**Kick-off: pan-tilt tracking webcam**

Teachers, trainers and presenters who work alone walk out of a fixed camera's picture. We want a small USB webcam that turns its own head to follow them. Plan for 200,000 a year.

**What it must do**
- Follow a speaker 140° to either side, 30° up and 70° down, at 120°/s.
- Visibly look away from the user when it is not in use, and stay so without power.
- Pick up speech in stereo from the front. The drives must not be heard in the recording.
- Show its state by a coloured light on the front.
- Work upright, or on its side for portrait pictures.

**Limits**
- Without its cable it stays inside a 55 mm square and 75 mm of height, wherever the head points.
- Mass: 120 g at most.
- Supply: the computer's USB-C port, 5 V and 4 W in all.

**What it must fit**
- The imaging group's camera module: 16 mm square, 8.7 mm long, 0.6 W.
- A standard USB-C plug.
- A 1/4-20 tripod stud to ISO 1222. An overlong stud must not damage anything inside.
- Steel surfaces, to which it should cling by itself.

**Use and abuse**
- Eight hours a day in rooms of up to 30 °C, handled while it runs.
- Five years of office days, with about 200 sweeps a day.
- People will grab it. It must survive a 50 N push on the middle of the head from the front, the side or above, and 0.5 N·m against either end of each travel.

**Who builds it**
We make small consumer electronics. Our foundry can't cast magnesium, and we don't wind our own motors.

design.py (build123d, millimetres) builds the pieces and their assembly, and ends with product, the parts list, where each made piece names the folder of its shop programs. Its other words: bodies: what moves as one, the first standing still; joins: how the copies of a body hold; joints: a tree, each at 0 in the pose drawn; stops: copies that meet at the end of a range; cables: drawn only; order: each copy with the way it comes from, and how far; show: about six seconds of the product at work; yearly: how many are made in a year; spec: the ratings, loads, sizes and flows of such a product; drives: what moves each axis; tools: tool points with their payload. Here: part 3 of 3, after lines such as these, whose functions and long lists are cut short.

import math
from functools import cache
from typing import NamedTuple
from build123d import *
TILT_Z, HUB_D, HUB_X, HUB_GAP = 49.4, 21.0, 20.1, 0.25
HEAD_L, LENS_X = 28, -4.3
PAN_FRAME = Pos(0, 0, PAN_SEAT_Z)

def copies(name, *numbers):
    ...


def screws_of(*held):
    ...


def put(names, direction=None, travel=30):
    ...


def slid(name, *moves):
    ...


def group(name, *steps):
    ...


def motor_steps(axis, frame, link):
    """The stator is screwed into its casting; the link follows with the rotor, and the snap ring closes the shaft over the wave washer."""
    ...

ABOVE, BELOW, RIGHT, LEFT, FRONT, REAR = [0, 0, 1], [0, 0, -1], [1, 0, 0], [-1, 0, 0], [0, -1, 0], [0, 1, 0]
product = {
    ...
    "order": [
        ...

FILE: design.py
        # The light board is plugged to the tilt ribbon where its loop hangs out of the turntable.
        group("light board", put("Light board-1"), put(copies("Signal socket", 3, 4), ABOVE), put("Signal plug-4", ABOVE), put("Cable saddle-5", ABOVE), put("Signal plug-3", ABOVE)),
        group("gimbal", put("@arm"), *[put(names, BELOW) for names in ("@light board", copies("Light board screw", 1, 2), "@Pan rotor", screws_of("Pan rotor"), "Table cover-1", screws_of("Table cover"))]),
        group("main board", put("Main board-1"), put(["Processor-1", "Temperature sensor-1", "Signal socket-7"], ABOVE), put(["USB socket-1", "Camera socket-1", "Stacking header-1"], BELOW),
              put("Shield can-1", ABOVE), put("Deck pad-1", ABOVE), put("Signal plug-7", ABOVE)),
        group("gimbal board", put("Gimbal board-1"), put(copies("Signal socket", 5, 6), BELOW), put(["Signal socket-9", "Plug pad-1"], ABOVE)),
        group("microphones", put("Microphone board-1"), put("Signal socket-8", REAR), put("Signal plug-8", REAR), put(copies("Microphone boot", 1, 2), FRONT)),
        group("adapter", put("Adapter plate-1"), put("Microphone spring-1", FRONT)),
        group("bottom", put("Tripod insert-1"), put("Bottom cover-1", BELOW), put(copies("Mounting magnet", 1, 2), ABOVE), put("Flux plate-1", ABOVE)),
        put("Base shell-1"), *motor_steps("Pan", PAN_FRAME, "@gimbal"), put("@microphones", BELOW), slid("@main board", (0, 0, -0.05), (0, -1.1, 0), (0, 0, -25)),
        slid("@adapter", (0, 0, -0.05), (0, 0.7, 0), (0, 0, -25)),  # its last move loads the microphones' spring
        *[put(names, BELOW) for names in ([*copies("Adapter screw", 1, 2), *screws_of("Main board")], "Camera plug-1", copies("Cable saddle", 4, 6), "@gimbal board", screws_of("Gimbal board"),
                                          copies("Signal plug", 5, 6), "@bottom", copies("Cover screw", 1, 2, 3, 4), "Foot pad-1")]],
    "show": [{"light": True, "seconds": 0.3}, {"move": {"pan": -70, "tilt": 15}, "seconds": 0.9}, {"move": {"pan": 100, "tilt": -15}, "seconds": 1.8}, {"move": {"pan": 20, "tilt": -55}, "seconds": 0.9},
             {"move": {"pan": 0, "tilt": -100}, "seconds": 0.9}, {"move": {"pan": 0, "tilt": 0}, "seconds": 1.2}],
    "spec": {"size": [47, 44, None], "grams": 95.6, "volts": 5, "watts": 4, "mates": [["Tripod insert-1", "1/4-20"]],
             # A hand that pushes the head, or turns it against a stop
             "loads": [*[{"on": "Head shell-1", "newtons": 50, "way": push, "at": [LENS_X, 0, TILT_Z]} for push in (RIGHT, REAR, BELOW)],
                       *[{"joint": joint, "newton_metres": 0.5} for joint in ("pan", "tilt")]]},
}
